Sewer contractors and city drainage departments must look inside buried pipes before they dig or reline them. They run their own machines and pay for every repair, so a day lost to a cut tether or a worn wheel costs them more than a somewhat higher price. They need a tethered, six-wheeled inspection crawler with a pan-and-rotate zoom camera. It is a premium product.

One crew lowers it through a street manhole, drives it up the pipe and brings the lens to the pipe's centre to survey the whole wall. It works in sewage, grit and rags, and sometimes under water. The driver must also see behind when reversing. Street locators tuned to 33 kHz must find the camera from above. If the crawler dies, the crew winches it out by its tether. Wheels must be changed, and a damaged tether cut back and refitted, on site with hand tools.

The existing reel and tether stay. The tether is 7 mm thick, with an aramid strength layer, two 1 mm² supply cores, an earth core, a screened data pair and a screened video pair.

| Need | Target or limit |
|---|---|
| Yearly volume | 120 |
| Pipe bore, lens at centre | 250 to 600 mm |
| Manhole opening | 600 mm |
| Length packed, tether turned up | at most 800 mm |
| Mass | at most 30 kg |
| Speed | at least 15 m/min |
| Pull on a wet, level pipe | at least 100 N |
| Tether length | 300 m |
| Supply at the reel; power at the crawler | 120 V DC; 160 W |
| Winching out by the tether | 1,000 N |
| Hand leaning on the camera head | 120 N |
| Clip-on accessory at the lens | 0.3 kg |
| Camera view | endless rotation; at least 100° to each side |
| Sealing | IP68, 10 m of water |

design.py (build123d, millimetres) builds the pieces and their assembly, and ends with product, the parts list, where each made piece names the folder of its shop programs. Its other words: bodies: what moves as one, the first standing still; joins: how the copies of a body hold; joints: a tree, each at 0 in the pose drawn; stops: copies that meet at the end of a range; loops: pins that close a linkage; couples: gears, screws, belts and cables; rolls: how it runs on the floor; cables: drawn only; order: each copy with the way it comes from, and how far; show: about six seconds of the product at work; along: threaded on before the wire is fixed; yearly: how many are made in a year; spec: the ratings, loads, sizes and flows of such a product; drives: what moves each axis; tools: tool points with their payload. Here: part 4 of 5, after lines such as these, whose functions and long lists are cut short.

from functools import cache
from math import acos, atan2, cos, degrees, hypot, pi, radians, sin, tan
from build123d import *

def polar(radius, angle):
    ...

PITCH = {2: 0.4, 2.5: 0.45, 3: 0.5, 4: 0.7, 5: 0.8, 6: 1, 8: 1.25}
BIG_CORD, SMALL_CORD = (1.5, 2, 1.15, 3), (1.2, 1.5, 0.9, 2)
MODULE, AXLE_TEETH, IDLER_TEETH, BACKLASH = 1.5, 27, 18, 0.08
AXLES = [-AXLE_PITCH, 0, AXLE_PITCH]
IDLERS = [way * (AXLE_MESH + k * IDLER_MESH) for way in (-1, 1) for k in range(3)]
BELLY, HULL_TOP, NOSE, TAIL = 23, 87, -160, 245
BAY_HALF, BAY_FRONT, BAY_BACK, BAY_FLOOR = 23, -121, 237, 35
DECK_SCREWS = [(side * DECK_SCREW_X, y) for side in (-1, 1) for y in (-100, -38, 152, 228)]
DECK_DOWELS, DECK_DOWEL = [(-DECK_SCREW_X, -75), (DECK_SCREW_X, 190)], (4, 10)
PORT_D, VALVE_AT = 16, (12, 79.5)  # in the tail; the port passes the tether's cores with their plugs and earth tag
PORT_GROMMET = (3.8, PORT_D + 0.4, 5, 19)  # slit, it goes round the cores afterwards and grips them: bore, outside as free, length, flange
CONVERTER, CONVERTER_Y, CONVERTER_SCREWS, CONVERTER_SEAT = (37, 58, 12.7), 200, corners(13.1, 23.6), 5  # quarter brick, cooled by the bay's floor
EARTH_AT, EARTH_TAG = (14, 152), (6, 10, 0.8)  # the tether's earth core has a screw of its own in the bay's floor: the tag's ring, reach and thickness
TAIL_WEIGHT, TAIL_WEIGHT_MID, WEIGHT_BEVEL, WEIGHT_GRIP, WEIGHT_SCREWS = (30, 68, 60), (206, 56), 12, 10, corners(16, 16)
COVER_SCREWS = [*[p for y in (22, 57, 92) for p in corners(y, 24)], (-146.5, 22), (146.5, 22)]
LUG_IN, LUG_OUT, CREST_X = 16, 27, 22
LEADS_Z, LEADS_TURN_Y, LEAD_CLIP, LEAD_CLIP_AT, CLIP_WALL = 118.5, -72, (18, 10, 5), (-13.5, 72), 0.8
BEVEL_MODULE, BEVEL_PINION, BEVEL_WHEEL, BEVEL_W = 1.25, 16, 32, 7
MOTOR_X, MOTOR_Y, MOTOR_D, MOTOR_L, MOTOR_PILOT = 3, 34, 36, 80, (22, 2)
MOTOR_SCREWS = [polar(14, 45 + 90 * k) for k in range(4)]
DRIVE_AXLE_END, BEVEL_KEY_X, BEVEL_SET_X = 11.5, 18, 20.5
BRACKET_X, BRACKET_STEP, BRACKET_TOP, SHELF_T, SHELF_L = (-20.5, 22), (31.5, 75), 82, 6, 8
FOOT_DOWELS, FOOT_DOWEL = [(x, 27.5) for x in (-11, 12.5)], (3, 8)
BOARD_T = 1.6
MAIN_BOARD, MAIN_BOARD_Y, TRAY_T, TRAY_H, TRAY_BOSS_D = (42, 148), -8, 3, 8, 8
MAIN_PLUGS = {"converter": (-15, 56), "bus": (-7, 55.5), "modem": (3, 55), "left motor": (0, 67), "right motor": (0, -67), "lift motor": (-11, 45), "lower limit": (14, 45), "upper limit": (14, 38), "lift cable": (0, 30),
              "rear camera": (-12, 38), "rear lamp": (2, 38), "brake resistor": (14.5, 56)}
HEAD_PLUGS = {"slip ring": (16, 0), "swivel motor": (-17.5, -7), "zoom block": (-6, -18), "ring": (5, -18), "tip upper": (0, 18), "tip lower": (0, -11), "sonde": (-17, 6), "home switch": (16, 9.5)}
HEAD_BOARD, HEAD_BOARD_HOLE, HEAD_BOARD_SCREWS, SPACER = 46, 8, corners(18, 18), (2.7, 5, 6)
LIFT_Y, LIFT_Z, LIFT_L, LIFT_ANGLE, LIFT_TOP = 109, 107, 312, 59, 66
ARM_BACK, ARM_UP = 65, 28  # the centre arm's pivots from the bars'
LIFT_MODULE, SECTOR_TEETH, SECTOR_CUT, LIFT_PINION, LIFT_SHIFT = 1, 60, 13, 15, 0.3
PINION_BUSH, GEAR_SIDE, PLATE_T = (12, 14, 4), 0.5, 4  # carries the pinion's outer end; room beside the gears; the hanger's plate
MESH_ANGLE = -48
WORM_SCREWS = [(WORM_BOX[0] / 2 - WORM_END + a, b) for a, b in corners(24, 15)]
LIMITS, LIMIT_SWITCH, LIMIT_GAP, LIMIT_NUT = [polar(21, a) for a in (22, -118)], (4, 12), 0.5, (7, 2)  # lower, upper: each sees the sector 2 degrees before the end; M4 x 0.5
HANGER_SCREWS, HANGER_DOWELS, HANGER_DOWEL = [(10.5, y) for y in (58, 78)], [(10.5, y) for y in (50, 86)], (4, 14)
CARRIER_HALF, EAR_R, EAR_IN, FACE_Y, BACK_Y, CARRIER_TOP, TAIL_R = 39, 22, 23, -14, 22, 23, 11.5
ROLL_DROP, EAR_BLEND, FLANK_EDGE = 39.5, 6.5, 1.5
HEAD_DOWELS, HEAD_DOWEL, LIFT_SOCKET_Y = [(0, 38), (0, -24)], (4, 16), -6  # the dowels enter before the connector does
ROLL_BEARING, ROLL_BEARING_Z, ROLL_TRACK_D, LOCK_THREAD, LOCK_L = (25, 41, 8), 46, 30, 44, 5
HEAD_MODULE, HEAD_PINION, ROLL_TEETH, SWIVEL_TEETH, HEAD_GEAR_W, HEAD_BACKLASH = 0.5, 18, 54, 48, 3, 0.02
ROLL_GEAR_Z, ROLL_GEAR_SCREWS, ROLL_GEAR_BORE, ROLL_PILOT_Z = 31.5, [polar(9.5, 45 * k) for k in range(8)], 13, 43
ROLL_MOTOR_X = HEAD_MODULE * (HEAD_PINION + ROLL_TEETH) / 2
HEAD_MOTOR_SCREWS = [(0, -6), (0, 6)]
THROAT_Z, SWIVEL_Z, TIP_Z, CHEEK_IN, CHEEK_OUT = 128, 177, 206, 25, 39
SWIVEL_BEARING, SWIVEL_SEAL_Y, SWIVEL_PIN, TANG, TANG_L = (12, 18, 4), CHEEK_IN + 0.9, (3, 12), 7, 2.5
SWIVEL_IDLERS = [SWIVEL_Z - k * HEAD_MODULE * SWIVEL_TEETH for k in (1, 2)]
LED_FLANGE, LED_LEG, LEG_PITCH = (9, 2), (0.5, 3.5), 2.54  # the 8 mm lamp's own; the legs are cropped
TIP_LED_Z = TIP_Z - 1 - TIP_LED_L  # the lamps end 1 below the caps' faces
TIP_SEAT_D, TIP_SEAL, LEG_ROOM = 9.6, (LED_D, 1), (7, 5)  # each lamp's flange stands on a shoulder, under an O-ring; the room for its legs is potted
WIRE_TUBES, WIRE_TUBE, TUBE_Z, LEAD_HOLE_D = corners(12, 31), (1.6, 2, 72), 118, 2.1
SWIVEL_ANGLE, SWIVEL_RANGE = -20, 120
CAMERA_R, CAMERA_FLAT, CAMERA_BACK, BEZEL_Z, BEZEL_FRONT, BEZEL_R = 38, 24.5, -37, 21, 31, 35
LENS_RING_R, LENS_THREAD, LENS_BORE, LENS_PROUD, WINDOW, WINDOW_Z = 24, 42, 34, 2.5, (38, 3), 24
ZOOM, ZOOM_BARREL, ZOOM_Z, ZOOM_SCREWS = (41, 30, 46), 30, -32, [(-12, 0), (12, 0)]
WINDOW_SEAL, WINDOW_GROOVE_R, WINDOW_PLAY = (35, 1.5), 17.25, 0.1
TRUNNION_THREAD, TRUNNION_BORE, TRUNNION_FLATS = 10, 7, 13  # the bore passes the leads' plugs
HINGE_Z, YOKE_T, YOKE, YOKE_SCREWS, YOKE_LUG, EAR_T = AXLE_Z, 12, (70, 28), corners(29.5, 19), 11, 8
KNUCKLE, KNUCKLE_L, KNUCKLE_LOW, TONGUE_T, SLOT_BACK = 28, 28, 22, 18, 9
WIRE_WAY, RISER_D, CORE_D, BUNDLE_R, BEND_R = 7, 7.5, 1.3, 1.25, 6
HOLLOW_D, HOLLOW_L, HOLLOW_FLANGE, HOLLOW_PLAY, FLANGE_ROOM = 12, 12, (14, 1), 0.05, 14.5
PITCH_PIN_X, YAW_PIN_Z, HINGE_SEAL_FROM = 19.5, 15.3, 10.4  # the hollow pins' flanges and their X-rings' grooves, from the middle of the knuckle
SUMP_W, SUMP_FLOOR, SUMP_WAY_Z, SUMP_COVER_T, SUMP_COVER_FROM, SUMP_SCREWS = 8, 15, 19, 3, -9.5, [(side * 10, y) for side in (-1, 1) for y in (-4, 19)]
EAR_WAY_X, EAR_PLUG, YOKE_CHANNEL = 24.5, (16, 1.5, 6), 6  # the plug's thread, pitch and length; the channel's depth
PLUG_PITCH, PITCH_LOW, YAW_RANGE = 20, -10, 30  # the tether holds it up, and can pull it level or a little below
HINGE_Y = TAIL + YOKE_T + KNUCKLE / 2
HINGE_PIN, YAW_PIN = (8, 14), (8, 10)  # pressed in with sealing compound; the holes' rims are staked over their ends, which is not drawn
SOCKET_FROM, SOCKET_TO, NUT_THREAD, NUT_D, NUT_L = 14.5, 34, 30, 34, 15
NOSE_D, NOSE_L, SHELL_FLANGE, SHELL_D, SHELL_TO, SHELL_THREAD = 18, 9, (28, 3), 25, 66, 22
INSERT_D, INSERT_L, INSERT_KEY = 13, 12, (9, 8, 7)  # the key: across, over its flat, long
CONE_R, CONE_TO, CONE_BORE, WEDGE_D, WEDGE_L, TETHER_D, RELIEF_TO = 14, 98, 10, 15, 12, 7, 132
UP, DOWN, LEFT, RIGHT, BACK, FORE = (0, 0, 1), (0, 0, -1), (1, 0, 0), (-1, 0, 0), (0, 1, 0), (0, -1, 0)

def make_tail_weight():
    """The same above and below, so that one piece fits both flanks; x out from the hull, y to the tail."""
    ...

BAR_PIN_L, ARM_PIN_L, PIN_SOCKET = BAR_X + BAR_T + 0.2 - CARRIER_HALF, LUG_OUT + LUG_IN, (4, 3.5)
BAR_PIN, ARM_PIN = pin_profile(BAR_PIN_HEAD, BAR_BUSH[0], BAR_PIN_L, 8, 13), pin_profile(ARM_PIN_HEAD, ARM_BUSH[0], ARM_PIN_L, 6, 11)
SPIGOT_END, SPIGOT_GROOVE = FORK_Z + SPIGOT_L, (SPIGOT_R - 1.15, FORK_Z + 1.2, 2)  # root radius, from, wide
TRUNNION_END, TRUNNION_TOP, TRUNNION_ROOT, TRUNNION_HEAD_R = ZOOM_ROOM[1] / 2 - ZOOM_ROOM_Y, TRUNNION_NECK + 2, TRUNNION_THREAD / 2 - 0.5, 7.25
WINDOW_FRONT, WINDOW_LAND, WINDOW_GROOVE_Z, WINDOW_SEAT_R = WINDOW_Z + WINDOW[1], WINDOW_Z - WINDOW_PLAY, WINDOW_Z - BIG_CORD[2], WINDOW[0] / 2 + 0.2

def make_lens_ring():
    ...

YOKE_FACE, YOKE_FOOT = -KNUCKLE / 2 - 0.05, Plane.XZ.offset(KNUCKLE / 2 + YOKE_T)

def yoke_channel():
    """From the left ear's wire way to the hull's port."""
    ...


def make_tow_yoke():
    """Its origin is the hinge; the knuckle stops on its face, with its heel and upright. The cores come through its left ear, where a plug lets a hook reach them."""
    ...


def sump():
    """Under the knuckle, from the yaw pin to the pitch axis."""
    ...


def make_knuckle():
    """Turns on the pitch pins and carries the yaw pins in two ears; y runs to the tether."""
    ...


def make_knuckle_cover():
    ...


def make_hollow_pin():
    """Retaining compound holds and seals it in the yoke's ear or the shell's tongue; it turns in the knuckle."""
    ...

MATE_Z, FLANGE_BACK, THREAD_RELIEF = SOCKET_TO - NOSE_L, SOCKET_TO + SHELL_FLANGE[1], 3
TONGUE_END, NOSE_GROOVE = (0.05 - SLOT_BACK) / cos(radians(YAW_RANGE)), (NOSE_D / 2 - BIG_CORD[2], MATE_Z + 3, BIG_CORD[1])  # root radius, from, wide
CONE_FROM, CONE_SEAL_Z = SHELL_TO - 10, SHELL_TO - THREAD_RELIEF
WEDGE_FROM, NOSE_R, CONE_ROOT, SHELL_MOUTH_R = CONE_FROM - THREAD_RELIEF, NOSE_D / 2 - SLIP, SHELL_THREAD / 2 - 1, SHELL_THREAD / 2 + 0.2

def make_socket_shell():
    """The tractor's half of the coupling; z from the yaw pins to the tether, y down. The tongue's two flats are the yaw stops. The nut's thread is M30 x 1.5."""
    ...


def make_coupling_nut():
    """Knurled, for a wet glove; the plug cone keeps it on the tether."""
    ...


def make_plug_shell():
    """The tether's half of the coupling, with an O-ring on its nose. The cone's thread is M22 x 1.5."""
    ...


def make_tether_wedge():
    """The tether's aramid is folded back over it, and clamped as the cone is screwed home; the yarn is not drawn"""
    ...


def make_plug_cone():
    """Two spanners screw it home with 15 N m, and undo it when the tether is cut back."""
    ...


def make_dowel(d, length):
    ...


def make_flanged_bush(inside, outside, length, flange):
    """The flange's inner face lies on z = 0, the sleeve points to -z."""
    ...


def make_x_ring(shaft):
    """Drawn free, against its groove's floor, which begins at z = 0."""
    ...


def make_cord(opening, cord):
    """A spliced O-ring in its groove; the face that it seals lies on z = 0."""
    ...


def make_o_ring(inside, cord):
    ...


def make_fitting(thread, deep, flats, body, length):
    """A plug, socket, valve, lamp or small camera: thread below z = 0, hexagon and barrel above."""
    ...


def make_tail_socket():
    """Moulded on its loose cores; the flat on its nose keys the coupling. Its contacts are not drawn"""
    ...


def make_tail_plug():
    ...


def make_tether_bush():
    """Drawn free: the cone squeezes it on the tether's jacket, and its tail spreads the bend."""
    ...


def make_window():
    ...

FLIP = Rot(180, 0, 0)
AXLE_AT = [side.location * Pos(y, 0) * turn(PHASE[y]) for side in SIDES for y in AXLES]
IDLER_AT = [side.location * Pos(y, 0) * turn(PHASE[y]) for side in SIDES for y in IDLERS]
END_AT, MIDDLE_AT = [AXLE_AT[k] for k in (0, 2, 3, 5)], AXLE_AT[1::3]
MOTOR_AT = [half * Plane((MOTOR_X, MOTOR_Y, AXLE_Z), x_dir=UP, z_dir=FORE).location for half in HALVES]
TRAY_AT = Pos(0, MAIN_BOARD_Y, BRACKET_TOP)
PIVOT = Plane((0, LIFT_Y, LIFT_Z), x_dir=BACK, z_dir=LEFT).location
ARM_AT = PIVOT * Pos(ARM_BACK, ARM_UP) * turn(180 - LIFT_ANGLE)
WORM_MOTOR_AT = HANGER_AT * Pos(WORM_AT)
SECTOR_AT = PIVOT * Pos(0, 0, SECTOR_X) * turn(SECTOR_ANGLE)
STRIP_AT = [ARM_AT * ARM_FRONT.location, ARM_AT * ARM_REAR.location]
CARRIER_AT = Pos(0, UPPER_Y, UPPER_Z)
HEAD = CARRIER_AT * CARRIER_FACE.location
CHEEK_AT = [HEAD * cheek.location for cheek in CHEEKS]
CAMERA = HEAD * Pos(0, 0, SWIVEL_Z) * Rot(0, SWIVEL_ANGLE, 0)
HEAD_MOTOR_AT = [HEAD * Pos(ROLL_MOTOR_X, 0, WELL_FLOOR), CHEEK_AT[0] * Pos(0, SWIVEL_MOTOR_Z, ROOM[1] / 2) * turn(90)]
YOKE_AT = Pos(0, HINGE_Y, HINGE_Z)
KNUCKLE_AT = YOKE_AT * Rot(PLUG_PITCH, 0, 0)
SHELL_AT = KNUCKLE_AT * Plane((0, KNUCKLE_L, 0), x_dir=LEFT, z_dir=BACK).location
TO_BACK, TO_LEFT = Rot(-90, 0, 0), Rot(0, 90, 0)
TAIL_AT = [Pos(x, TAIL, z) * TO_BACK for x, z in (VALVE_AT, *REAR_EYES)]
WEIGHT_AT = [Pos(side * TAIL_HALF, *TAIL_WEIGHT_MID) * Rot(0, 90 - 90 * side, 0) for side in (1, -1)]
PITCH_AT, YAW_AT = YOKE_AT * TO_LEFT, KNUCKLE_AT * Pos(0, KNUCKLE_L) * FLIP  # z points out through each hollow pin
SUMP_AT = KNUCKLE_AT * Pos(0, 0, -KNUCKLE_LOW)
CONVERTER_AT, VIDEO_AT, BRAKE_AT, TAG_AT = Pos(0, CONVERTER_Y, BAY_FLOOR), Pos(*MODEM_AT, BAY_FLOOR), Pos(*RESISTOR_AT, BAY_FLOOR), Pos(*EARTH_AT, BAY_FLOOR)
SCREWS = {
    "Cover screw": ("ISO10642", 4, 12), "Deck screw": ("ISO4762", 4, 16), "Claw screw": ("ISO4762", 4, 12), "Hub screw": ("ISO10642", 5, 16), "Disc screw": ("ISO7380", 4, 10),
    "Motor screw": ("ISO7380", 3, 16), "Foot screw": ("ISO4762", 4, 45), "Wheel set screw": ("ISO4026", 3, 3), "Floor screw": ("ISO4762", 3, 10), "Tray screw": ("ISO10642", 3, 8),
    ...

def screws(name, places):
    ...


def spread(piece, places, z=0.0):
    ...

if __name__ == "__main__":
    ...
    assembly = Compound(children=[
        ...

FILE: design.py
        CAMERA * Pos(0, 0, WINDOW_GROOVE_Z + WINDOW_SEAL[1] / 2) * make_o_ring(*WINDOW_SEAL),  # Window seal-1
        CAMERA * Pos(0, 0, WINDOW_Z) * make_window(),  # Window-1
        CAMERA * make_lens_ring(),  # Lens ring-1
        *spread(make_fitting(8, 7, 11, 9, 11), [TAIL_AT[0], CARRIER_AT * Pos(ROLL_MOTOR_X, BACK_Y, -ROLL_DROP) * TO_BACK]),  # Fill valve
        TAIL_AT[1] * make_fitting(12, 12, 15, 11, 4),  # Rear camera-1
        TAIL_AT[2] * make_fitting(12, 12, 15, 12, 4.5),  # Rear lamp-1
        YOKE_AT * make_tow_yoke(),  # Tow yoke-1
        YOKE_AT * YOKE_FOOT.location * make_cord(yoke_channel(), BIG_CORD),  # Yoke seal-1
        Pos(0, BAY_BACK, HINGE_Z) * TO_BACK * FLIP * make_flanged_bush(*PORT_GROMMET),  # Port grommet-1
        *screws("Yoke screw", [YOKE_AT * Pos(x, YOKE_FACE, z) * TO_BACK for x, z in YOKE_SCREWS]),  # Yoke screw
        *spread(make_tail_weight(), WEIGHT_AT),  # Tail weight
        *screws("Weight screw", [at * Pos(WEIGHT_GRIP, y, z) * TO_LEFT for at in WEIGHT_AT for y, z in WEIGHT_SCREWS]),  # Weight screw
        PITCH_AT * Pos(0, 0, YOKE[0] / 2) * make_fitting(EAR_PLUG[0], EAR_PLUG[2], 19, 18, 3),  # Blanking plug-1
        KNUCKLE_AT * make_knuckle(),  # Knuckle-1
        *spread(make_x_ring(HOLLOW_D), [PITCH_AT, YAW_AT], HINGE_SEAL_FROM),  # Hinge seal
        *spread(make_hollow_pin(), [PITCH_AT * Pos(0, 0, PITCH_PIN_X), YAW_AT * Pos(0, 0, YAW_PIN_Z)]),  # Hollow pin
        PITCH_AT * FLIP * Pos(0, 0, KNUCKLE / 2 + EAR_T - HINGE_PIN[1]) * make_dowel(*HINGE_PIN),  # Hinge pin-1
        YAW_AT * FLIP * Pos(0, 0, WIRE_WAY / 2) * make_dowel(*YAW_PIN),  # Yaw pin-1
        SUMP_AT * Rot(0, 180, 0) * make_cord(sump(), SMALL_CORD),  # Knuckle seal-1
        SUMP_AT * make_knuckle_cover(),  # Knuckle cover-1
        *screws("Knuckle screw", [SUMP_AT * Pos(x, y, -SUMP_COVER_T) * FLIP for x, y in SUMP_SCREWS]),  # Knuckle screw
        SHELL_AT * make_socket_shell(),  # Socket shell-1
        SHELL_AT * Pos(0, 0, MATE_Z) * make_tail_socket(),  # Tail socket-1
        SHELL_AT * Pos(0, 0, MATE_Z) * make_tail_plug(),  # Tail plug-1
        SHELL_AT * make_coupling_nut(),  # Coupling nut-1
        SHELL_AT * make_plug_shell(),  # Plug shell-1
        SHELL_AT * Pos(0, 0, NOSE_GROOVE[1] + NOSE_GROOVE[2] / 2) * make_o_ring(2 * NOSE_GROOVE[0], BIG_CORD[0]),  # Nose seal-1
        SHELL_AT * make_tether_wedge(),  # Tether wedge-1
        SHELL_AT * make_plug_cone(),  # Plug cone-1
        SHELL_AT * Pos(0, 0, CONE_SEAL_Z + THREAD_RELIEF / 2) * make_o_ring(2 * CONE_ROOT, BIG_CORD[0]),  # Cone seal-1
        SHELL_AT * make_tether_bush(),  # Tether bush-1
    ])


def one(name, *numbers):
    return [f"{name}-{k}" for k in numbers or (1,)]


def every(name, count, first=1):
    return one(name, *range(first, first + count))


def each(*names):
    return [f"{name}-1" for name in names]


def spot(place, x=0.0, y=0.0, z=0.0):
    return [round(v, 3) for v in (place * Pos(x, y, z)).position]


def way(place, x=0.0, y=0.0, z=1.0):
    return [round(v, 5) for v in (place * Pos(x, y, z)).position - place.position]


def thread(d, pitch, start, end, male=False):
    return {"male": male, "d": d, "pitch": pitch, "from": list(start), "to": list(end)}


def made(name, material, finish, **more):
    return {name: {"folder": name.lower().replace(" ", "_"), "material": material, "finish": finish, **more}}


def bought(names, what, finish="steel", material="stainless steel", grams=None, **more):
    return {name: {"bought": what, "finish": finish, "material": material, **({"grams": grams} if grams else {}), **more} for name in names.split(", ")}


def fitting(name, what, d, deep, grams, finish="nickel", threads=(), pitch=1):
    return bought(name, what, finish, "brass", grams, threads=[thread(d, pitch, (0, 0, 0), (0, 0, -deep), True), *threads])


def seal(names, what):
    return bought(names, what, "black rubber", "rubber NBR")


ALUMINIUM, BRASS, STAINLESS, SHAFT_STEEL, GEAR_STEEL = "aluminium 6061-T6", "brass C360", "stainless steel 303", "stainless steel 420", "case-hardening steel 16MnCr5"
DARK_GREY, LIGHT_GREY, TEAL, BLUE = "#8a827a anodised aluminium", "#b4b2ac anodised aluminium", "#17697d anodised aluminium", "#6f93b0 anodised aluminium"
DULL_NICKEL = "#85827c nickel"
DRIVE_MOTOR = "brushless planetary gear motor 36 mm, 48 V, 50 W, 110 rpm, 3 N m, with CAN driver and encoder"  # brakes by its driver; without power it turns freely, so the tractor can be winched out
LIFT_MOTOR = "self-locking worm gear motor 24 V 15 W, 7 rpm, 5 N m, 58 x 40, slip clutch 13 to 15 N m, worm wheel for 15 N m at rest, shaft 8 mm on ball bearings, open-collector encoder"
SMALL_MOTOR = "planetary gear motor 16 mm, 24 V 2 W, 20 rpm, 0.25 N m, slip clutch 0.35 N m, open-collector encoder"
SLIP_UNIT = "capsule slip ring 12.4 mm, 8 ways, 2 A, with video pair"

PIECES = {
    **made("Chassis", BRASS, DULL_NICKEL, threads=[thread(8, 1, (VALVE_AT[0], TAIL, VALVE_AT[1]), (VALVE_AT[0], BAY_BACK, VALVE_AT[1]))]),
    **made("Side cover", BRASS, DULL_NICKEL),
    **made("Tail weight", BRASS, DULL_NICKEL),
    **made("Deck", ALUMINIUM, DARK_GREY, threads=[thread(6, 1, (LUG_IN, LIFT_Y + ARM_BACK, LIFT_Z + ARM_UP), (LUG_OUT, LIFT_Y + ARM_BACK, LIFT_Z + ARM_UP))]),
    **made("Claw", ALUMINIUM, DARK_GREY),
    **made("End axle", SHAFT_STEEL, "stainless steel"), **made("Drive axle", SHAFT_STEEL, "stainless steel"),
    **made("Axle gear", GEAR_STEEL, "steel"), **made("Idler gear", GEAR_STEEL, "steel"),
    **made("Main rim", STAINLESS, "stainless steel"), **made("Middle rim", STAINLESS, "stainless steel"), **made("Wheel disc", STAINLESS, "stainless steel"),
    **made("Main tyre", "rubber NBR", "black rubber"), **made("Inner tyre", "rubber NBR", "black rubber"), **made("Middle tyre", "rubber NBR", "black rubber"),
    **made("Motor bracket", ALUMINIUM, "aluminium"), **made("Board tray", "acetal (POM)", "white plastic"), **made("Main board", "FR4", "green"),
    **made("Lift shaft", SHAFT_STEEL, "stainless steel"), **made("Lift sector", GEAR_STEEL, "steel"), **made("Lift pinion", GEAR_STEEL, "steel"),
    **made("Lift hanger", ALUMINIUM, "aluminium", threads=[thread(4, 0.5, (x, y, PLATE_T), (x, y, 0)) for x, y in LIMITS]), **made("Lift bar", "stainless steel 304", "stainless steel"),
    **made("Bar pin", STAINLESS, "stainless steel", threads=[thread(8, 1.25, (0, 0, -BAR_PIN_L - 2), (0, 0, BAR_PIN[0][1]), True)]),
    **made("Arm pin", STAINLESS, "stainless steel", threads=[thread(6, 1, (0, 0, -ARM_PIN_L - 2), (0, 0, ARM_PIN[0][1]), True)]),
    **made("Centre arm", ALUMINIUM, TEAL), **made("Front strip", "stainless steel 304", "stainless steel"), **made("Rear strip", "stainless steel 304", "stainless steel"),
    **made("Bar strip", "stainless steel 304", "stainless steel"), **made("Roll track", SHAFT_STEEL, "stainless steel"), **made("Lamp cap", ALUMINIUM, LIGHT_GREY),
    **made("Carrier", ALUMINIUM, LIGHT_GREY, threads=[thread(6, 1, (LUG_IN, ARM_BACK, ARM_UP), (LUG_OUT, ARM_BACK, ARM_UP)),
                                                      *[thread(8, 1.25, (k * CARRIER_HALF, 0, 0), (k * (CARRIER_HALF - 15), 0, 0)) for k in (-1, 1)]]),
    **made("Camera base", ALUMINIUM, LIGHT_GREY),
    **made("Neck", ALUMINIUM, LIGHT_GREY, threads=[thread(LOCK_THREAD, 1, (0, 0, ROLL_BEARING_Z - LOCK_L - 2), (0, 0, ROLL_BEARING_Z - 1))]),
    **made("Lock ring", STAINLESS, "stainless steel", threads=[thread(LOCK_THREAD, 1, (0, 0, ROLL_BEARING_Z - LOCK_L), (0, 0, ROLL_BEARING_Z), True)]),
    **made("Roll spindle", ALUMINIUM, LIGHT_GREY), **made("Roll gear", BRASS, "brass"), **made("Head pinion", "alloy steel 42CrMo4", "steel"), **made("Head board", "FR4", "green"),
    **made("Fork", ALUMINIUM, LIGHT_GREY), **made("Cheek cover", ALUMINIUM, LIGHT_GREY), **made("Side pad", "acetal (POM)", "black plastic"),
    **made("Throat plate", ALUMINIUM, "#5d6672 anodised aluminium"),
    **made("Swivel wheel", STAINLESS, "stainless steel"), **made("Swivel idler", BRASS, "brass"),
    **made("Trunnion", STAINLESS, "stainless steel", threads=[thread(TRUNNION_THREAD, 0.75, (0, 0, TRUNNION_END), (0, 0, CAMERA_FLAT - 1.2), True)]),
    **made("Camera housing", ALUMINIUM, LIGHT_GREY, threads=[thread(TRUNNION_THREAD, 0.75, (0, -CAMERA_FLAT, 0), (0, -TRUNNION_END, 0))]),
    **made("Bezel", ALUMINIUM, BLUE, threads=[thread(LENS_THREAD, 0.75, (0, 0, BEZEL_FRONT), (0, 0, WINDOW_FRONT + 0.5))]),
    **made("Lens ring", STAINLESS, "stainless steel", threads=[thread(LENS_THREAD, 0.75, (0, 0, WINDOW_FRONT), (0, 0, BEZEL_FRONT - 1.5), True)]),
    **made("LED board", "FR4", "white"),
    **made("Tow yoke", STAINLESS, "stainless steel", threads=[thread(*EAR_PLUG[:2], (YOKE[0] / 2, 0, 0), (YOKE[0] / 2 - EAR_PLUG[2] - 1.5, 0, 0))]), **made("Knuckle", "phosphor bronze", "bronze"),
    **made("Socket shell", STAINLESS, "stainless steel", threads=[thread(NUT_THREAD, 1.5, (0, 0, SOCKET_TO), (0, 0, MATE_Z - 1), True)]),

    **made("Coupling nut", "phosphor bronze", "bronze", threads=[thread(NUT_THREAD, 1.5, (0, 0, MATE_Z), (0, 0, FLANGE_BACK - THREAD_RELIEF))]),
    **made("Plug shell", STAINLESS, "stainless steel", threads=[thread(SHELL_THREAD, 1.5, (0, 0, CONE_SEAL_Z), (0, 0, CONE_FROM))]),
    **made("Plug cone", STAINLESS, "stainless steel", threads=[thread(SHELL_THREAD, 1.5, (0, 0, CONE_FROM), (0, 0, CONE_SEAL_Z), True)]), **made("Tether wedge", STAINLESS, "stainless steel"),
    **made("Hollow pin", STAINLESS, "stainless steel"), **made("Knuckle cover", "stainless steel 304", "stainless steel"), **made("Plug hood", ALUMINIUM, DARK_GREY),
    **{name: {"bought": f"{standard} M{d}x{length}", "material": "stainless steel A2", "finish": "stainless steel"} for name, (standard, d, length) in SCREWS.items()},
    # The screws that pass into the camera have a captive O-ring under the head, which is not drawn
    **{name: {"bought": f"{standard} M{d}x{length} sealing screw with nbr O-ring", "material": "stainless steel A2", "finish": "stainless steel",
              "threads": [thread(d, PITCH[d], (0, 0, -2 if standard == "ISO10642" else 0), (0, 0, -length), True)]} for name in ("Zoom screw", "Bezel screw") for standard, d, length in [SCREWS[name]]},
    **bought("Inner bearing cone, Inner bearing cup", "BEARING 6901", material="bearing steel"), **bought("Outer bearing cone, Outer bearing cup", "BEARING 6902", material="bearing steel"),
    **bought("Pinion bearing cone, Pinion bearing cup", "BEARING 6801", material="bearing steel"),
    **bought("Swivel bearing cone, Swivel bearing cup", "thin section ball bearing 6701, 12 x 18 x 4", material="bearing steel"),
    **bought("Roll bearing cone, Roll bearing cup", "crossed roller ring RB2508, 25 x 41 x 8", material="bearing steel"),
    **bought("Gear key", "parallel key DIN6885 A 4 x 4 x 8", material="steel C45"), **bought("Hub key", "parallel key DIN6885 A 4 x 4 x 10"), **bought("Shim ring", "shim ring DIN988 12 x 18 x 1"),
    **{name: {"bought": f"ISO2338 {d}x{length}", "material": "stainless steel A2", "finish": "stainless steel"}
       for name, (d, length) in {"Deck dowel": DECK_DOWEL, "Foot dowel": FOOT_DOWEL, "Hanger dowel": HANGER_DOWEL, "Head dowel": HEAD_DOWEL,
                                 "Swivel pin": SWIVEL_PIN, "Hinge pin": HINGE_PIN, "Yaw pin": YAW_PIN}.items()},
    **bought("Idler pin", "hardened precision shaft 8 f7, ground, 20 long, ends chamfered", material="hardened steel"),
    **bought("Sector pin", "heavy slotted spring pin ISO8752 5x22", material="spring steel"), **bought("Stop pin", "hardened dowel pin ISO8734 3x8", material="hardened steel"),
    **bought("Idler bush", "sintered bush 8 x 12 x 10", "bronze", "sintered bronze"), **bought("Shaft bush", "polymer plain bush 12 x 14 x 14", "dark grey plastic", "PA6"),
    **bought("Pinion bush", "sintered bush 12 x 14 x 4", "bronze", "sintered bronze"),
    **bought("Bar bush", "acetal flanged bush 10 x 12 x 10", "dark grey plastic", "acetal (POM)"), **bought("Arm bush", "acetal flanged bush 8 x 10 x 10", "dark grey plastic", "acetal (POM)"),
    **bought("Thrust washer", "acetal thrust washer 12 x 19 x 1", "dark grey plastic", "acetal (POM)"), **bought("Bar washer", "thick washer DIN7349 M5", "stainless steel"),
    **bought("Spacer", "spacer sleeve 2.7 x 5 x 6", "brass", "brass"), **bought("Wire tube", "stainless capillary tube 2 x 0.2, 72 long, deburred"),
    **bought("Lead clip", "self-adhesive flat cable clip 18 x 10", "white plastic", "PA6"), **seal("Port grommet", "slit strain relief grommet for a 16 hole and 4 mm cable, nbr"),
    **seal("Axle seal", "rotary shaft seal 14 x 24 x 7, type DC, two sprung lips back to back, nbr"), **seal("Shaft seal", "X-ring 12 x 1.78, nbr"),
    **seal("Roll seal", "X-ring 30 x 1.78, nbr"), **seal("Swivel seal, Hinge seal", "X-ring 12 x 1.78, nbr"), **seal("Nose seal", "O-ring 15.5 x 1.5, nbr"), **seal("Cone seal", "O-ring 20 x 1.5, nbr"),
    **seal("Side seal", "O-ring 209 x 1.5, nbr"), **seal("Deck seal", "O-ring 257 x 1.5, nbr"), **seal("Carrier seal", "O-ring 49 x 1.2, nbr"), **seal("Neck seal", "O-ring 49 x 1.2, nbr"),
    **seal("Cheek seal", "O-ring 85 x 1.2, nbr"), **seal("Throat seal", "O-ring 25 x 1.2, nbr"), **seal("Bezel seal", "O-ring 65 x 1.2, nbr"),
    **seal("Spigot seal", "O-ring 69 x 1.5, nbr"), **seal("Tang seal", "O-ring 3.5 x 1, nbr"), **seal("Window seal", "O-ring 35 x 1.5, nbr"),
    **seal("Lamp seal", "O-ring 8 x 1, nbr"), **seal("Yoke seal", "O-ring 33.5 x 1.5, nbr"), **seal("Knuckle seal", "O-ring 32 x 1.2, nbr"),
    **bought("Tether bush", "tapered cable bend relief for 7 mm, nbr", "#b9c4c0 rubber", "rubber NBR"),
    **bought("Bevel wheel", "bevel gear module 1.25, 32 teeth, hardened, keyway", material="hardened steel", threads=[thread(3, 0.5, (0, 9.5, BEVEL_SET_X - MOTOR_X), (0, 6, BEVEL_SET_X - MOTOR_X))]),
    **bought("Bevel pinion", "bevel gear module 1.25, 16 teeth, hardened, D bore, hub ground to 12", material="hardened steel"),
    **bought("Drive motor", DRIVE_MOTOR, "blackened steel", "steel", 420, threads=[thread(3, 0.5, (x, y, 0), (x, y, -7)) for x, y in MOTOR_SCREWS]), **bought("Drive motor shaft", DRIVE_MOTOR, "steel", "steel", 14),
    **bought("Lift motor", LIFT_MOTOR, "zinc alloy", "zinc alloy", 350, threads=[thread(4, 0.7, (x, y, 0), (x, y, -7)) for x, y in WORM_SCREWS]), **bought("Lift motor shaft", LIFT_MOTOR, "steel", "steel", 15),
    **bought("Head motor", SMALL_MOTOR, "nickel", "steel", 36, threads=[thread(2, 0.4, (x, y, 0), (x, y, -6)) for x, y in HEAD_MOTOR_SCREWS]), **bought("Head motor shaft", SMALL_MOTOR, "steel", "steel", 1),
    **bought("Limit sensor", "inductive proximity sensor M4 x 0.5, 12 long, 10 to 30 V, NPN, range 1 mm", grams=1, threads=[thread(4, 0.5, (0, 0, LIMIT_SWITCH[1]), (0, 0, 0), True)]),
    **bought("Sensor nut", "ISO4035 M4x0.5", material="stainless steel A2"),
    **bought("Slip ring stator", SLIP_UNIT, "black plastic", "PC", 6), **bought("Slip ring rotor", SLIP_UNIT, "black plastic", "PC", 2),
    **bought("Head socket", "Micro-D connector, 15 ways, 3 A, socket half with leads", "nickel", "aluminium", 3),
    **bought("Head plug", "Micro-D connector, 15 ways, 3 A, pin half with leads", "nickel", "aluminium", 3),
    **bought("Home switch", "Hall switch TO-92S, 3.3 V, with lead", "black plastic", "PBT"), **bought("Home magnet", "neodymium disc magnet 3 x 2", "nickel", "steel"),
    **bought("Converter", "isolated DC converter, quarter brick, 66 to 160 V in, 48 V 250 W out, with input fuse and leads", "black plastic", "aluminium", 80),
    **bought("Video modem", "video encoder with two-wire modem, analogue HD in, H.264 out over 500 m of pair, 24 V 4 W, potted, with leads", "black plastic", "aluminium", 35),
    **bought("Brake resistor", "power resistor TO-247, 33 ohm 100 W, with leads", "black plastic", "PBT", 5), **bought("Earth tag", "serrated ring terminal M3, 0.5 to 1 mm2", "tin", "brass"),
    **bought("Zoom block", "10x zoom block camera, full HD, balanced analogue HD output, 12 V 3 W", "#10161f plastic", "PC", 80, threads=[thread(3, 0.5, (x, y, 0), (x, y, 6)) for x, y in ZOOM_SCREWS]),
    **bought("LED", "LED lamp 8 mm, white, 3 V 0.5 W, with lens", "white plastic", "PC", 1), **bought("Tip LED", "LED lamp 8 mm, straw hat, white, 3 V 0.5 W", "white plastic", "PC", 1),
    **bought("Window", "sapphire glass window 38 x 3", "clear", "glass", 13), **bought("Sonde", "locating transmitter 33 kHz, 24 V 0.3 W, potted", "black plastic", "PA6", 6),
    **fitting("Blanking plug", "blanking plug M16 x 1.5 with nbr O-ring, IP68", EAR_PLUG[0], EAR_PLUG[2], 14, pitch=EAR_PLUG[1]),
    **fitting("Lift socket", "M8 panel socket, 12 ways, 30 V 1 A, IP68, with leads", 8, 6, 7, threads=[thread(8, 1, (0, 0, 3), (0, 0, 8), True)]),
    **bought("Lift plug", "M8 moulded plug, 12 ways, 30 V 1 A, IP68", "black plastic", "TPU", 5, threads=[thread(8, 1, (0, 0, 3), (0, 0, 9))]),
    **bought("Angled plug", "M8 moulded plug, angled, 12 ways, 30 V 1 A, IP68", "black plastic", "TPU", 6, threads=[thread(8, 1, (0, 0, 3), (0, 0, 9))]),
    **bought("Tail socket", "keyed connector insert 13 mm, 8 ways, 160 V 5 A, pin half, with fine-stranded PTFE leads", "black plastic", "PBT", 4),
    **bought("Tail plug", "keyed connector insert 13 mm, 8 ways, 160 V 5 A, socket half", "black plastic", "PBT", 3),
    **fitting("Fill valve", "tank valve M8 x 1 with O-ring and cap", 8, 7, 9, "brass"),
    **fitting("Rear camera", "sealed miniature camera M12 x 1, analogue HD, 24 V 1 W", 12, 12, 12, "blackened steel"), **fitting("Rear lamp", "sealed rear light M12 x 1, 24 V 1 W", 12, 12, 12),
}

BODIES, JOINTS, COUPLES, JOINS = {"chassis": each("Chassis")}, [], [], []


def hinge(name, on, copies, at, axis, **more):
    BODIES[name] = copies
    JOINTS.append({"name": name, "type": "hinge", "on": on, "moves": name, "at": at, "axis": list(axis), **more})


def mesh(follows, wheel, drive, driver, ratio):
    COUPLES.append({"follows": follows, "drive": drive, "ratio": ratio, "between": [wheel, driver]})


def join(how, *pairs):
    JOINS.extend([a, b, how] for a, b in pairs)


def put(copies, source, travel=30):
    return {"put": copies, "from": list(source), "travel": travel}


def group(name, steps, source=None, travel=60, path=None):
    return [{"group": name, "steps": steps}, {"put": [f"@{name}"], "path": path} if path else put([f"@{name}"], source, travel)]


def first(copies):
    return {"put": copies}


def against(direction):
    return [-v for v in direction]


# Each side's motor turns the middle axle, and gears turn the end axles 1 : 1; the drive is stated on the front axle
ORDER, COVER_ORDER, WHEEL_ORDER, WHEELS = [first(each("Chassis")), put(every("Foot dowel", 4), UP, 60)], [], [], []
for s, (side, out) in enumerate((("left", LEFT), ("right", RIGHT))):
    axles = [f"{side} {end}" for end in ("drive", "middle axle", "rear axle")[::1 - 2 * s]]
    cover, cover_steps = f"Side cover-{s + 1}", [first([f"Side cover-{s + 1}"])]
    for k, name in enumerate(axles):
        n, at = 3 * s + k + 1, AXLE_AT[3 * s + k]
        end = 2 * s + k // 2 + 1
        shaft, rim = (f"Drive axle-{s + 1}", f"Middle rim-{s + 1}") if k == 1 else (f"End axle-{end}", f"Main rim-{end}")
        tyres = one("Middle tyre", s + 1) if k == 1 else one("Main tyre", end) + one("Inner tyre", end)
        inner, outer = (one(f"{which} bearing cone", n) + one(f"{which} bearing cup", n) for which in ("Inner", "Outer"))
        key, wheel, shim, hub_key, disc, hub_screw, lip = (f"{piece}-{n}" for piece in ("Gear key", "Axle gear", "Shim ring", "Hub key", "Wheel disc", "Hub screw", "Axle seal"))
        bevels = [f"Hub key-{s + 7}", f"Bevel wheel-{s + 1}", f"Wheel set screw-{s + 1}"] if k == 1 else []
        hinge(name, "chassis", [shaft, inner[0], outer[0], key, wheel, shim, hub_key, rim, *tyres, disc, hub_screw, *every("Disc screw", 3, 3 * n - 2), *bevels], spot(at), LEFT)
        join("press", (inner[0], shaft), (outer[0], shaft), (lip, cover))
        join("glue", *[(tyre, rim) for tyre in tyres])
        # On the bench each bearing is pressed on by its inner ring; the whole axle then slides into the hull
        ORDER += group(name, [first([shaft]), put([key], way(at, 1, 0, 0), 8), put([wheel], against(out), 40), put([shim], against(out), 30), put(inner, against(out), 30), put(outer, out, 60)], out)
        cover_steps += [put([lip], against(out), 20)]
        WHEEL_ORDER += [put([hub_key], way(at, 1, 0, 0), 6), *group(f"{name} wheel", [first([rim]), *[put([tyre], source) for tyre, source in zip(tyres, (out, against(out)))],
                        put([disc], out), put(every("Disc screw", 3, 3 * n - 2), out)], out), put([hub_screw], out)]
        WHEELS += [[name, tyres[0]]] * (k != 1)
    ORDER += [put(every("Idler pin", 6, 6 * s + 1), out)]
    train = {y: (name, f"Axle gear-{3 * s + k + 1}", AXLE_TEETH) for k, (y, name) in enumerate(zip(AXLES, axles))}
    for n, y in enumerate(IDLERS, 6 * s + 1):
        name, wheel, bush = f"idler {n}", f"Idler gear-{n}", f"Idler bush-{n}"
        hinge(name, "chassis", [wheel, bush], spot(IDLER_AT[n - 1]), LEFT)
        join("press", (bush, wheel), (f"Idler pin-{n}", "Chassis-1"))
        ORDER += group(name, [first([wheel]), put([bush], out, 15)], out, 30)
        train[y] = (name, wheel, IDLER_TEETH)
    row = [train[y] for y in sorted(train, reverse=bool(s))]
    for ahead, behind in zip(row, row[1:]):
        mesh(*behind[:2], *ahead[:2], -ahead[2] / behind[2])
    COVER_ORDER += [put(one("Side seal", s + 1), out, 60), *group(f"{side} cover", cover_steps, out), put(every("Cover screw", len(COVER_SCREWS), s * len(COVER_SCREWS) + 1), out)]

for s, out in enumerate((LEFT, RIGHT)):
    ORDER += [put(one("Hub key", s + 7), way(MIDDLE_AT[s], 1, 0, 0), 8), {"put": one("Bevel wheel", s + 1), "path": [[-15.7 * out[0], 0, 0], [0, 0, 60]]}, put(one("Wheel set screw", s + 1), UP, 40)]
for s, side in enumerate(("left", "right")):
    motor, shaft, pinion, cone, cup, bracket = (f"{piece}-{s + 1}" for piece in ("Drive motor", "Drive motor shaft", "Bevel pinion", "Pinion bearing cone", "Pinion bearing cup", "Motor bracket"))
    ahead = way(MOTOR_AT[s])
    hinge(f"{side} motor", "chassis", [shaft, pinion, cone], spot(MOTOR_AT[s]), ahead)
    mesh(f"{side} motor", pinion, f"{side} middle axle", f"Bevel wheel-{s + 1}", (1 - 2 * s) * BEVEL_WHEEL / BEVEL_PINION)
    join("press", (cone, pinion), *[(dowel, "Chassis-1") for dowel in every("Foot dowel", 2, 2 * s + 1)])
    join("glue", (pinion, shaft), (cup, bracket))
    # The middle axle is drawn out a little while the bracket comes down on its dowels
    axle_parts = [*one("Drive axle", s + 1), *one("Bevel wheel", s + 1), *one("Wheel set screw", s + 1), *one("Hub key", s + 7),
                  *[f"{piece}-{3 * s + 2}" for piece in ("Inner bearing cone", "Inner bearing cup", "Outer bearing cone", "Outer bearing cup", "Gear key", "Axle gear", "Shim ring")]]
    ORDER += group(f"{side} motor", [first([bracket]), put([motor, shaft], against(ahead)), put(every("Motor screw", 4, 4 * s + 1), ahead),
                                     *group(f"{side} pinion", [first([pinion]), put([cone, cup], against(ahead), 10)], ahead, 20)], UP, 70)
    ORDER[-1]["aside"] = {copy: [4 * (1 - 2 * s), 0, 0] for copy in axle_parts}
    ORDER += [put(every("Foot screw", 2, 2 * s + 1), UP, 65)]
ORDER += COVER_ORDER

# The lift is a parallelogram: the bars drive, the centre arm keeps the carrier level.
LIFT_RANGE = [-LIFT_ANGLE, LIFT_TOP - LIFT_ANGLE]
hinge("lift", "chassis", [*each("Lift shaft", "Lift sector", "Sector pin"), *[c for piece in ("Lift bar", "Bar strip", "Bar washer", "Bar screw", "Bar bush", "Thrust washer") for c in every(piece, 2)],
                          *every("Strip screw", 6, 5)], spot(PIVOT), RIGHT, range=LIFT_RANGE)
hinge("lift motor", "chassis", each("Lift motor shaft", "Lift pinion"), spot(WORM_MOTOR_AT), RIGHT)
mesh("lift motor", "Lift pinion-1", "lift", "Lift sector-1", -SECTOR_TEETH / LIFT_PINION)
hinge("centre arm", "chassis", [*each("Centre arm", "Front strip", "Rear strip"), *every("Arm bush", 4), *every("Strip screw", 4)], spot(ARM_AT), RIGHT, range=LIFT_RANGE)
hinge("carrier", "lift", [*each("Carrier", "Carrier seal", "Head socket", "Head plug", "Camera base", "Head motor", "Slip ring stator", "Neck", "Neck seal", "Roll bearing cup", "Lock ring", "Roll seal"),
                          "Arm pin-2", "Lift socket-2", "Lift plug-1", "Fill valve-2", *every("Neck screw", 4), *every("Connector screw", 4),
                          *[c for piece in ("Head dowel", "Bar pin", "Tab screw", "Chin screw", "Head motor screw", "Slip ring screw") for c in every(piece, 2)]],
      spot(CARRIER_AT), LEFT, range=LIFT_RANGE)
join("press", *[(f"{piece}-{k}", f"{seat}-1") for piece, seat in (("Shaft bush", "Deck"), ("Deck dowel", "Chassis"), ("Hanger dowel", "Lift hanger"), ("Head dowel", "Carrier")) for k in (1, 2)],
     ("Sector pin-1", "Lift sector-1"), ("Pinion bush-1", "Lift hanger-1"),
     *[(f"Bar bush-{k}", f"Lift bar-{k}") for k in (1, 2)], *[(bush, "Centre arm-1") for bush in every("Arm bush", 4)])
join("glue", ("Lift pinion-1", "Lift motor shaft-1"), ("Lead clip-1", "Deck-1"))

AHEAD, CAMERA_AHEAD = way(HEAD), way(CAMERA)
hinge("head roll", "carrier", [*each("Roll spindle", "Roll track", "Roll bearing cone", "Roll gear", "Slip ring rotor", "Spigot seal", "Head board", "Fork", "Sonde", "Home switch", "Throat plate", "Throat seal"), "Head motor-2",
                               *every("Head motor screw", 2, 3), *every("Tip LED", 4), *every("Lamp seal", 4), *every("Wire tube", 4), *every("Cheek screw", 16), *every("Pad screw", 12),
                               *every("Roll gear screw", len(ROLL_GEAR_SCREWS)), *[c for piece in ("Spacer", "Head board screw", "Flange screw", "Throat screw", "Cap screw") for c in every(piece, 4)],
                               *[c for piece in ("Swivel seal", "Swivel bearing cup", "Swivel pin", "Cheek seal", "Cheek cover", "Lamp cap", "Side pad") for c in every(piece, 2)]], spot(HEAD), AHEAD)
hinge("roll motor", "carrier", each("Head motor shaft", "Head pinion"), spot(HEAD_MOTOR_AT[0]), AHEAD)
mesh("roll motor", "Head pinion-1", "head roll", "Roll gear-1", -ROLL_TEETH / HEAD_PINION)
hinge("head swivel", "head roll", [*each("Camera housing", "Swivel wheel", "Stop pin", "Tang seal", "Swivel screw", "Trunnion", "Zoom block", "LED board", "Bezel seal", "Bezel", "Window seal", "Window", "Lens ring"),
                                   *every("Swivel bearing cone", 2), *every("Zoom screw", 2), *every("LED", 6), *every("Bezel screw", 4)],
      spot(CAMERA), UP, range=[-SWIVEL_RANGE - SWIVEL_ANGLE, SWIVEL_RANGE - SWIVEL_ANGLE])
for k, (drive, driver) in enumerate((("head swivel", "Swivel wheel-1"), ("swivel idler 1", "Swivel idler-1"))):
    hinge(f"swivel idler {k + 1}", "head roll", one("Swivel idler", k + 1) + each("Home magnet") * k, spot(CHEEK_AT[0], 0, SWIVEL_IDLERS[k]), UP)
    mesh(f"swivel idler {k + 1}", f"Swivel idler-{k + 1}", drive, driver, -1)
hinge("swivel motor", "head roll", ["Head motor shaft-2", "Head pinion-2"], spot(HEAD_MOTOR_AT[1]), UP)
mesh("swivel motor", "Head pinion-2", "swivel idler 2", "Swivel idler-2", -SWIVEL_TEETH / HEAD_PINION)
join("press", *[(c, "Fork-1") for piece in ("Swivel bearing cup", "Swivel pin") for c in every(piece, 2)], ("Stop pin-1", "Swivel wheel-1"))
# The lamps and the sonde are bedded in potting compound; the tip lamps have their O-rings besides
join("glue", *[(f"Head pinion-{k}", f"Head motor shaft-{k}") for k in (1, 2)], ("Roll track-1", "Roll spindle-1"), ("Home magnet-1", "Swivel idler-2"),
     *[(c, "Fork-1") for c in (*each("Sonde", "Home switch"), *every("Tip LED", 4), *every("Wire tube", 4))], *[(led, "Bezel-1") for led in every("LED", 6)])
join("solder", *[(led, "LED board-1") for led in every("LED", 6)])

PITCH_RANGE = [PITCH_LOW - PLUG_PITCH, 90 - PLUG_PITCH]
# The tether holds the knuckle up; let go, it drops onto its heel
hinge("plug pitch", "chassis", [*each("Knuckle", "Knuckle seal", "Knuckle cover"), *every("Hinge seal", 2), *every("Knuckle screw", 4)], spot(YOKE_AT), LEFT, range=PITCH_RANGE, holds_by="load")
hinge("plug yaw", "plug pitch", [*each("Socket shell", "Tail socket", "Tail plug", "Coupling nut", "Plug shell", "Nose seal", "Tether wedge", "Plug cone", "Cone seal", "Tether bush", "Yaw pin"), "Hollow pin-2"],
      spot(SHELL_AT), way(KNUCKLE_AT), range=[-YAW_RANGE, YAW_RANGE], holds_by="load")
join("press", ("Hinge pin-1", "Tow yoke-1"), ("Yaw pin-1", "Socket shell-1"), ("Port grommet-1", "Chassis-1"))
# Both inserts are potted in their shells
join("glue", ("Tether bush-1", "Plug cone-1"), ("Tail socket-1", "Socket shell-1"), ("Tail plug-1", "Plug shell-1"), ("Hollow pin-1", "Tow yoke-1"), ("Hollow pin-2", "Socket shell-1"))

ARM_AHEAD, TO_TETHER, BELOW = way(STRIP_AT[0]), way(SHELL_AT), way(YAW_AT)
ORDER += [
    # The tail is wired on the bench: its cores are drawn in bare, one bend at a time, by the open sump and ear, and then get their plugs and tag, which pass the hull's port
    put(each("Fill valve"), BACK),
    *group("tail", [
        first(each("Knuckle")), put(["Hinge seal-1"], LEFT), put(["Hinge seal-2"], BELOW), put(each("Socket shell"), TO_TETHER), put(each("Yaw pin"), against(BELOW)), put(["Hollow pin-2"], BELOW),
        put(each("Tow yoke"), FORE, 40), put(each("Hinge pin"), RIGHT), put(["Hollow pin-1"], LEFT, 40), put(each("Tail socket"), TO_TETHER), put(each("Blanking plug"), LEFT),
        put(each("Knuckle seal"), BELOW), put(each("Knuckle cover"), BELOW), put(every("Knuckle screw", 4), BELOW), put(each("Yoke seal"), FORE)], BACK),
    put(every("Yoke screw", 4), BACK), put(each("Port grommet"), FORE, 10),
    put(each("Converter", "Video modem", "Brake resistor", "Earth tag"), UP, 60), put(every("Floor screw", 7) + each("Earth screw"), UP, 60),
    put(each("Board tray"), UP), put(every("Tray screw", 4), UP), put(each("Main board"), UP), put(every("Board screw", 4), UP),
    put(every("Deck dowel", 2), UP), put(each("Deck seal"), UP),
    # The deck lies on its side by the hull while its six leads are plugged in; their bights are laid over the board as it comes down
    *group("deck", [
        first(each("Deck")), put(["Shaft bush-1"], LEFT), put(["Shaft bush-2"], RIGHT),
        put(each("Lift sector"), DOWN, 50), put(each("Lift shaft"), LEFT, 110), put(each("Sector pin"), way(SECTOR_AT, 0, -1, 0), 25), put(["Shaft seal-1"], LEFT), put(["Shaft seal-2"], RIGHT),
        *group("lift motor", [first(each("Lift hanger")), put(each("Pinion bush"), LEFT, 10),
                              *group("worm unit", [first(each("Lift motor", "Lift motor shaft")), put(each("Lift pinion"), LEFT)], RIGHT, 30), put(every("Worm motor screw", 4), LEFT),
                              put(every("Limit sensor", 2), RIGHT, 20), put(every("Sensor nut", 2), RIGHT, 20)], path=[[0, *polar(4, MESH_ANGLE)], [0, 0, -50]]),
        put(every("Hanger dowel", 2), DOWN, 60), put(every("Hanger screw", 2), DOWN, 60), put(each("Lift socket"), UP), put(each("Rear camera", "Rear lamp"), BACK), put(each("Lead clip"), DOWN, 40)], UP, 70),
    put(every("Deck screw", len(DECK_SCREWS)), UP, 70), put(every("Claw", 2), UP), put(every("Claw screw", 6), UP), put(["Stop screw-1"], LEFT, 15), put(["Stop screw-2"], RIGHT, 15),
    *[step for k, out in enumerate((LEFT, RIGHT)) for step in (
        put(one("Thrust washer", k + 1), out, 20),
        *group(f"bar {k + 1}", [first(one("Lift bar", k + 1)), put(one("Bar bush", k + 1), against(out), 15), put(one("Bar strip", k + 1), ARM_AHEAD), put(every("Strip screw", 3, 3 * k + 5), ARM_AHEAD)], out, 20),
        put(one("Bar washer", k + 1), out, 10), put(one("Bar screw", k + 1), out, 15))],
    *group("centre arm", [first(each("Centre arm")), put(one("Arm bush", 1, 3), LEFT, 15), put(one("Arm bush", 2, 4), RIGHT, 15), put(each("Front strip"), ARM_AHEAD), put(one("Strip screw", 1, 2), ARM_AHEAD),
                          put(each("Rear strip"), against(ARM_AHEAD)), put(one("Strip screw", 3, 4), against(ARM_AHEAD))], UP, 40),
    put(each("Arm pin"), RIGHT, 70),
    *group("carrier", [first(each("Carrier")), put(["Lift socket-2", "Fill valve-2"], BACK), put(each("Head socket"), AHEAD), put(every("Connector screw", 2), AHEAD), put(every("Head dowel", 2), AHEAD)], AHEAD, 110),
    put(["Arm pin-2"], RIGHT, 70), put(["Bar pin-1"], LEFT), put(["Bar pin-2"], RIGHT), put(each("Lift plug"), BACK, 10), put(each("Carrier seal"), AHEAD),
    put(each("Angled plug"), UP, 10), put(each("Plug hood"), UP), put(every("Hood screw", 4), UP),
    # The head is built from the back: the slip ring's lead comes up the spindle and is plugged in while the board lies open; the fork comes last, and is held off while its leads are plugged in
    *group("head", [
        first(each("Neck")), put(each("Roll seal"), AHEAD), put(each("Roll bearing cone", "Roll bearing cup"), BACK), put(each("Lock ring"), BACK),
        *group("spindle", [first(each("Roll spindle")), put(each("Roll track"), BACK)], AHEAD), put(each("Roll gear"), BACK), put(every("Roll gear screw", len(ROLL_GEAR_SCREWS)), BACK), put(each("Neck seal"), BACK),
        *group("camera base", [first(each("Camera base")), put(each("Head motor", "Head motor shaft"), BACK, 50), put(every("Head motor screw", 2), AHEAD), put(each("Head pinion"), AHEAD)], BACK),
        put(every("Neck screw", 4), BACK, 45), put(each("Slip ring stator", "Slip ring rotor"), BACK, 60), put(every("Slip ring screw", 2), BACK, 40),
        put(each("Head plug"), BACK), put(every("Connector screw", 2, 3), BACK),
        put(each("Spigot seal"), AHEAD), put(every("Spacer", 4), AHEAD), put(each("Head board"), AHEAD), put(every("Head board screw", 4), AHEAD),
        *group("fork", [
            first(each("Fork")), put(every("Wire tube", 4), AHEAD, 90), {"put": ["Head motor-2", "Head motor shaft-2"], "path": [[0, 0, -10], [0, 70, 0]]}, put(every("Head motor screw", 2, 3), UP), put(["Head pinion-2"], UP),
            *[step for k, out in ((1, UP), (2, DOWN)) for step in (put(one("Swivel seal", k), out), put(one("Swivel bearing cone", k) + one("Swivel bearing cup", k), out))],
            put(every("Swivel pin", 2), UP), put(each("Home switch"), UP), put(["Swivel idler-1"], UP), *group("home idler", [first(["Swivel idler-2"]), put(each("Home magnet"), DOWN, 5)], UP, 30),
            put(each("Throat seal"), AHEAD, 90), put(each("Throat plate"), AHEAD, 90), put(every("Throat screw", 4), AHEAD, 90),
            # The camera is hung in the fork open, and closed once its leads are through the trunnion
            *group("camera", [first(each("Camera housing")), put(each("Tang seal"), UP, 10), put(each("Zoom block"), CAMERA_AHEAD, 70), put(every("Zoom screw", 2), against(CAMERA_AHEAD))], AHEAD, 90),
            *group("swivel wheel", [first(each("Swivel wheel")), put(each("Stop pin"), UP, 10)], UP, 30), put(each("Swivel screw"), UP), put(each("Trunnion"), DOWN), put(each("Bezel seal"), CAMERA_AHEAD),
            *group("lamp ring", [first(each("Bezel")), put(every("LED", 6), against(CAMERA_AHEAD)), put(each("LED board"), against(CAMERA_AHEAD))], CAMERA_AHEAD),
            put(every("Bezel screw", 4), CAMERA_AHEAD), *[put(each(piece), CAMERA_AHEAD) for piece in ("Window seal", "Window", "Lens ring")],
            put(every("Tip LED", 4), AHEAD), put(every("Lamp seal", 4), AHEAD), put(every("Lamp cap", 2), AHEAD), put(every("Cap screw", 4), AHEAD),
            *[step for k, out in ((1, UP), (2, DOWN)) for step in (put(one("Cheek seal", k), out), put(one("Cheek cover", k), out), put(every("Cheek screw", 8, 8 * k - 7), out))],
            put(each("Sonde"), RIGHT), *[step for k, out in ((1, RIGHT), (2, LEFT)) for step in (put(one("Side pad", k), out), put(every("Pad screw", 6, 6 * k - 5), out))]], AHEAD),
        put(every("Flange screw", 4), BACK)], AHEAD),
    put(every("Tab screw", 2), AHEAD, 50), put(every("Chin screw", 2), BACK, 50),
    *group("plug", [first(each("Plug shell")), put(each("Tail plug"), against(TO_TETHER)), put(each("Nose seal"), against(TO_TETHER)), put(each("Coupling nut"), TO_TETHER, 50), put(each("Tether wedge"), TO_TETHER),
                    *group("cone", [first(each("Plug cone")), put(each("Cone seal"), against(TO_TETHER)), put(each("Tether bush"), TO_TETHER, 40)], TO_TETHER)], TO_TETHER),
    *[step for k, out in enumerate((LEFT, RIGHT)) for step in (put(one("Tail weight", k + 1), out), put(every("Weight screw", 4, 4 * k + 1), out, 60))],
    *WHEEL_ORDER,
]


def run(body, place, *points):
    """Points of a cable, each a place and a heading in the frame of `place`."""
    return [[body, spot(place, *at), way(place, *Vector(heading).normalized())] for at, heading in points]


def cable(d, *runs, finish="black rubber"):
    return {"d": d, "finish": finish, "through": [point for points in runs for point in points]}


def in_hull(*points):
    return run("chassis", Location(), *points)


def to_main_board(plug):
    x, y = MAIN_PLUGS[plug]
    return run("chassis", TRAY_AT, ((x, y, TRAY_H + BOARD_T), DOWN))


def arch_to(plug, side, radius=10.5):
    """Up past the main board's end on that side, and over into a socket."""
    x, y, z = MAIN_PLUGS[plug][0], MAIN_PLUGS[plug][1] + MAIN_BOARD_Y + side * radius, BRACKET_TOP + TRAY_H + BOARD_T + radius
    return in_hull(*[((x, y + side * a, z + b), (0, -side * b, a)) for a, b in (polar(radius, 45 * k) for k in range(5))]) + to_main_board(plug)


def from_head_board(plug, pin=0.0):
    x, y = HEAD_PLUGS[plug]
    return run("head roll", HEAD, ((x + pin, y, SPIGOT_END + SPACER[2] + BOARD_T), UP))


def in_fork(*points):
    return run("head roll", HEAD, *points)


def service_loop(rise, fall, top):
    """A bight in the fork's room, so that a lead reaches its socket with the fork held 40 off the spindle."""
    radius = hypot(fall[0] - rise[0], fall[1] - rise[1]) / 2
    return in_fork(((*rise, top - radius), UP), (((rise[0] + fall[0]) / 2, (rise[1] + fall[1]) / 2, top), (fall[0] - rise[0], fall[1] - rise[1], 0)), ((*fall, top - radius), DOWN))


def tip_lead(lamp, tube, pole):
    """Up its tube to one leg of a lamp in a cheek's tip; pole is 1 for the anode, -1 for the cathode."""
    k, j, aside = lamp[0] / abs(lamp[0]), lamp[1] / abs(lamp[1]), 0.4 * pole
    x, y, leg = tube[0], tube[1] + aside * j, (lamp[0] + k * LED_LEG[0] / 2, lamp[1] + j * pole * LEG_PITCH / 2)
    way_up = [((x, (21 - aside) * j, 101 - aside), (0, j, 0)), ((x, (26.5 + aside) * j, 107), (0, 0.6 * j, 1)), ((x, y, TUBE_Z - 1), UP), ((x, y, TIP_LED_Z - LEG_ROOM[1]), UP),
              ((*leg, TIP_LED_Z - 1), (leg[0] - x, leg[1] - y, 3))]
    return cable(0.7, from_head_board(f"tip {'upper' if j > 0 else 'lower'}", k - pole / 2), service_loop(((13 + aside) * k, (4 - aside) * j), ((12 + aside) * k, (16 + aside) * j), 114 + aside), in_fork(*way_up),
                 finish="red plastic" if pole > 0 else "black plastic")


def through_hinges(place):
    """One core from the tail socket along the yaw axis, the sump, the pitch axis and the yoke into the bay; place is its angle in the bundle."""
    channel = YOKE_CHANNEL / 2 - KNUCKLE / 2 - YOKE_T
    bends = [("plug yaw", SHELL_AT * Pos(0, 0, MATE_Z - INSERT_L)), ("plug yaw", SHELL_AT), *[("plug pitch", KNUCKLE_AT * Pos(p)) for p in ((0, KNUCKLE_L, -SUMP_WAY_Z), (0, 0, -SUMP_WAY_Z), (0, 0, 0))],
                *[("chassis", YOKE_AT * Pos(p)) for p in ((EAR_WAY_X, 0), (EAR_WAY_X, channel), (0, channel), (0, BAY_BACK - HINGE_Y))]]
    aside = Vector(way(SHELL_AT, *polar(BUNDLE_R, place), 0))
    points = [("plug yaw", bends[0][1].position + aside, -Vector(TO_TETHER))]
    for (_, before), (body, corner), (_, after) in zip(bends, bends[1:], bends[2:]):
        into, out = (corner.position - before.position).normalized(), (after.position - corner.position).normalized()
        axis, centre = Axis((0, 0, 0), into.cross(out)), corner.position + (out - into) * BEND_R
        points += [(body, centre + (aside - out * BEND_R).rotate(axis, angle), into.rotate(axis, angle)) for angle in (0, 45, 90)]
        aside = aside.rotate(axis, 90)
    points.append(("chassis", bends[-1][1].position + aside + Vector(FORE), Vector(FORE)))
    return [point for body, at, heading in points for point in run(body, Location(), (tuple(at), tuple(heading)))]


def over_shaft(lane):
    return in_hull(((-lane, 174, 104), FORE), ((-lane, 142, 104), FORE), ((-lane, LIFT_Y + 2, LEADS_Z), FORE))


def deck_bight(plug, lane, level):
    """Through the clip, forward and back again to its socket: enough to lay the deck beside the hull. lane is its place from the middle, level its height over the floor."""
    x, y = MAIN_PLUGS[plug][0], MAIN_PLUGS[plug][1] + MAIN_BOARD_Y
    turn_back = [((-a, LEADS_TURN_Y - b, LEADS_Z), (b, -a, 0)) for a, b in (polar(lane, 45 * k) for k in range(5))]
    drop = min(level - (BRACKET_TOP + TRAY_H + BOARD_T) - 4, 12)
    return in_hull(((-lane, LEAD_CLIP_AT[1] + LEAD_CLIP[1] / 2, LEADS_Z), FORE), *turn_back, ((lane, -34, level), BACK), ((x, y - drop, level), BACK),
                   ((x, y - drop + polar(drop, 45)[0], level - drop + polar(drop, 45)[1]), (0, 1, -1)), ((x, y, level - drop), DOWN)) + to_main_board(plug)


def into_camera(d, plug, k, *inside, aside=0.0, finish="black rubber"):
    """Down the lower track, and by a loose half turn, which takes up the swivel's twist, into the hollow trunnion; k is its side, aside a core's place in a pair."""
    track_way = [((0.9 * k, -30, 90.5), (0, -1, -0.15)), ((1.5 * k, -37.3, 97), (0.1 * k, 0, 1)), *[((10.5 * k, -37.5, z), UP) for z in (140, SWIVEL_Z + 4.5)],
                 ((5.7 * k, -37.7, SWIVEL_Z + 9.5), (-k, 0, 0)), ((0.9 * k, -37.7, SWIVEL_Z + 4.5), DOWN), ((0.9 * k, -32, SWIVEL_Z - 1.2), BACK)]
    return cable(d, from_head_board(plug, aside), service_loop((18 * k + aside, -19), (6 * k + aside, -20), 112), run("head roll", HEAD * Pos(aside, 0), *track_way),
                 run("head swivel", CAMERA * Pos(aside, 0), ((0.9 * k, -24, -1), BACK), *inside), finish=finish)


MOTOR_CORES = [(2, 0, "black rubber"), (0.8, 1.6, "red plastic"), (0.8, -1.6, "black plastic")]  # a head motor's encoder cable and its two leads, side by side

# Supply rails
#   120 V DC, 3 A: from the reel's unit down 300 m of tether, 1 mm2 a core; 104 V are left at the crawler's 160 W. The latching stop buttons on reel and pendant cut it there, and with it every drive.
#     An earth core of its own bonds the hull to the reel. Through the coupling these three are 0.5 mm2, beside the two screened pairs.
#   48 V, 5 A: the isolated converter on the bay's floor, behind its own fuse, to J1 on the main board. The tether's screen carries no supply current, and is the ground of CAN (J11, 125 kbit/s).
#     Fuses F1 and F2 (2 A) feed the drive motors, F3 (2 A) the converters U1 and U2. From 53 V the chopper U10, Q2 burns what braking or winching feeds back, in the resistor on J10.
#     The controller holds the whole rail at 3 A, which is 160 W before the converter, and throttles the drive motors first.
#   24 V, 3 A: converter U1 on the main board; lift and roll; by F4 (1 A) up the lift cable to the head; by F5 (0.5 A) rear camera, rear lamp and limit sensors; by F7 (0.5 A) the video modem.
#   5 V, 0.5 A and 3.3 V: U2, from 48 V, and U3 on the main board; logic and CAN, and by F6 (0.25 A) the encoders.  12 V, 1 A and 3.3 V: U1 and U2 on the head board; zoom block, encoder and logic.
# Drives and sensors
#   Drive motors, 48 V, 1.1 A, 2 A peak: driver and encoder in each motor, commanded over CAN; motor cables to J2 and J3.
#   Lift motor, 0.7 A, 1.5 A peak, and its encoder: bridge U6, cable to J4.  Limit sensors: controller inputs, cables to J5 and J6.
#   Roll motor, 0.1 A, and its encoder: bridge U7, lift cable from J7, head plug.  Inclinometer and pressure sensor: on the main board.
# Rear camera and lamp: cables to J8 and J9. Both cameras give analogue HD, which goes no further than relay K1, or with the rear lamp the rear camera's, to the modem (J12).
# Video modem, 0.17 A, through its own line transformer, on carriers below 12 MHz; 300 m take about 27 dB of the 60 that it bears. Its twin is in the reel.
#   Through the slip ring to the head board (J1): swivel motor, 0.1 A, and its encoder on bridge U5 (J2), and its home switch (J8); zoom block (J3); ring LEDs (J4) and sonde (J7), each on a switch; tip LEDs (J5, J6), 0.13 A in one string, on converter U8.
#   The head's pressure sensor and the inclinometer that finds the roll angle again after a knock: on the head board.
CABLES = [
    cable(TETHER_D, run("plug yaw", SHELL_AT, ((0, 0, MATE_Z + INSERT_L), UP), ((0, 0, RELIEF_TO), UP)), in_hull(((0, 520, 168), (0, 1, 0.68)), ((0, 750, 325), (0, 1, 0.7))), finish="#b9c4c0 plastic"),
    # In the hull the tether's supply cores go to the converter, its earth core to the floor, its video pair to the modem and its bus pair to the main board
    *[cable(CORE_D, through_hinges(place), in_hull(((x, 226, 54.5), (0, -1, -0.6))), run("chassis", CONVERTER_AT, ((x, 18, CONVERTER[2]), (0, -1, -1))), finish=colour)
      for place, x, colour in ((0, 1.5, "red plastic"), (72, -1.5, "black plastic"))],
    cable(CORE_D, through_hinges(288), in_hull(((10, 210, 55), (0.2, -1, 0)), ((EARTH_AT[0], 175, 53), (0, -1, -0.3)), ((EARTH_AT[0], 168, 43), (0, -0.2, -1))),
          run("chassis", TAG_AT, ((0, EARTH_TAG[1], 1.6), FORE)), finish="green and yellow plastic"),
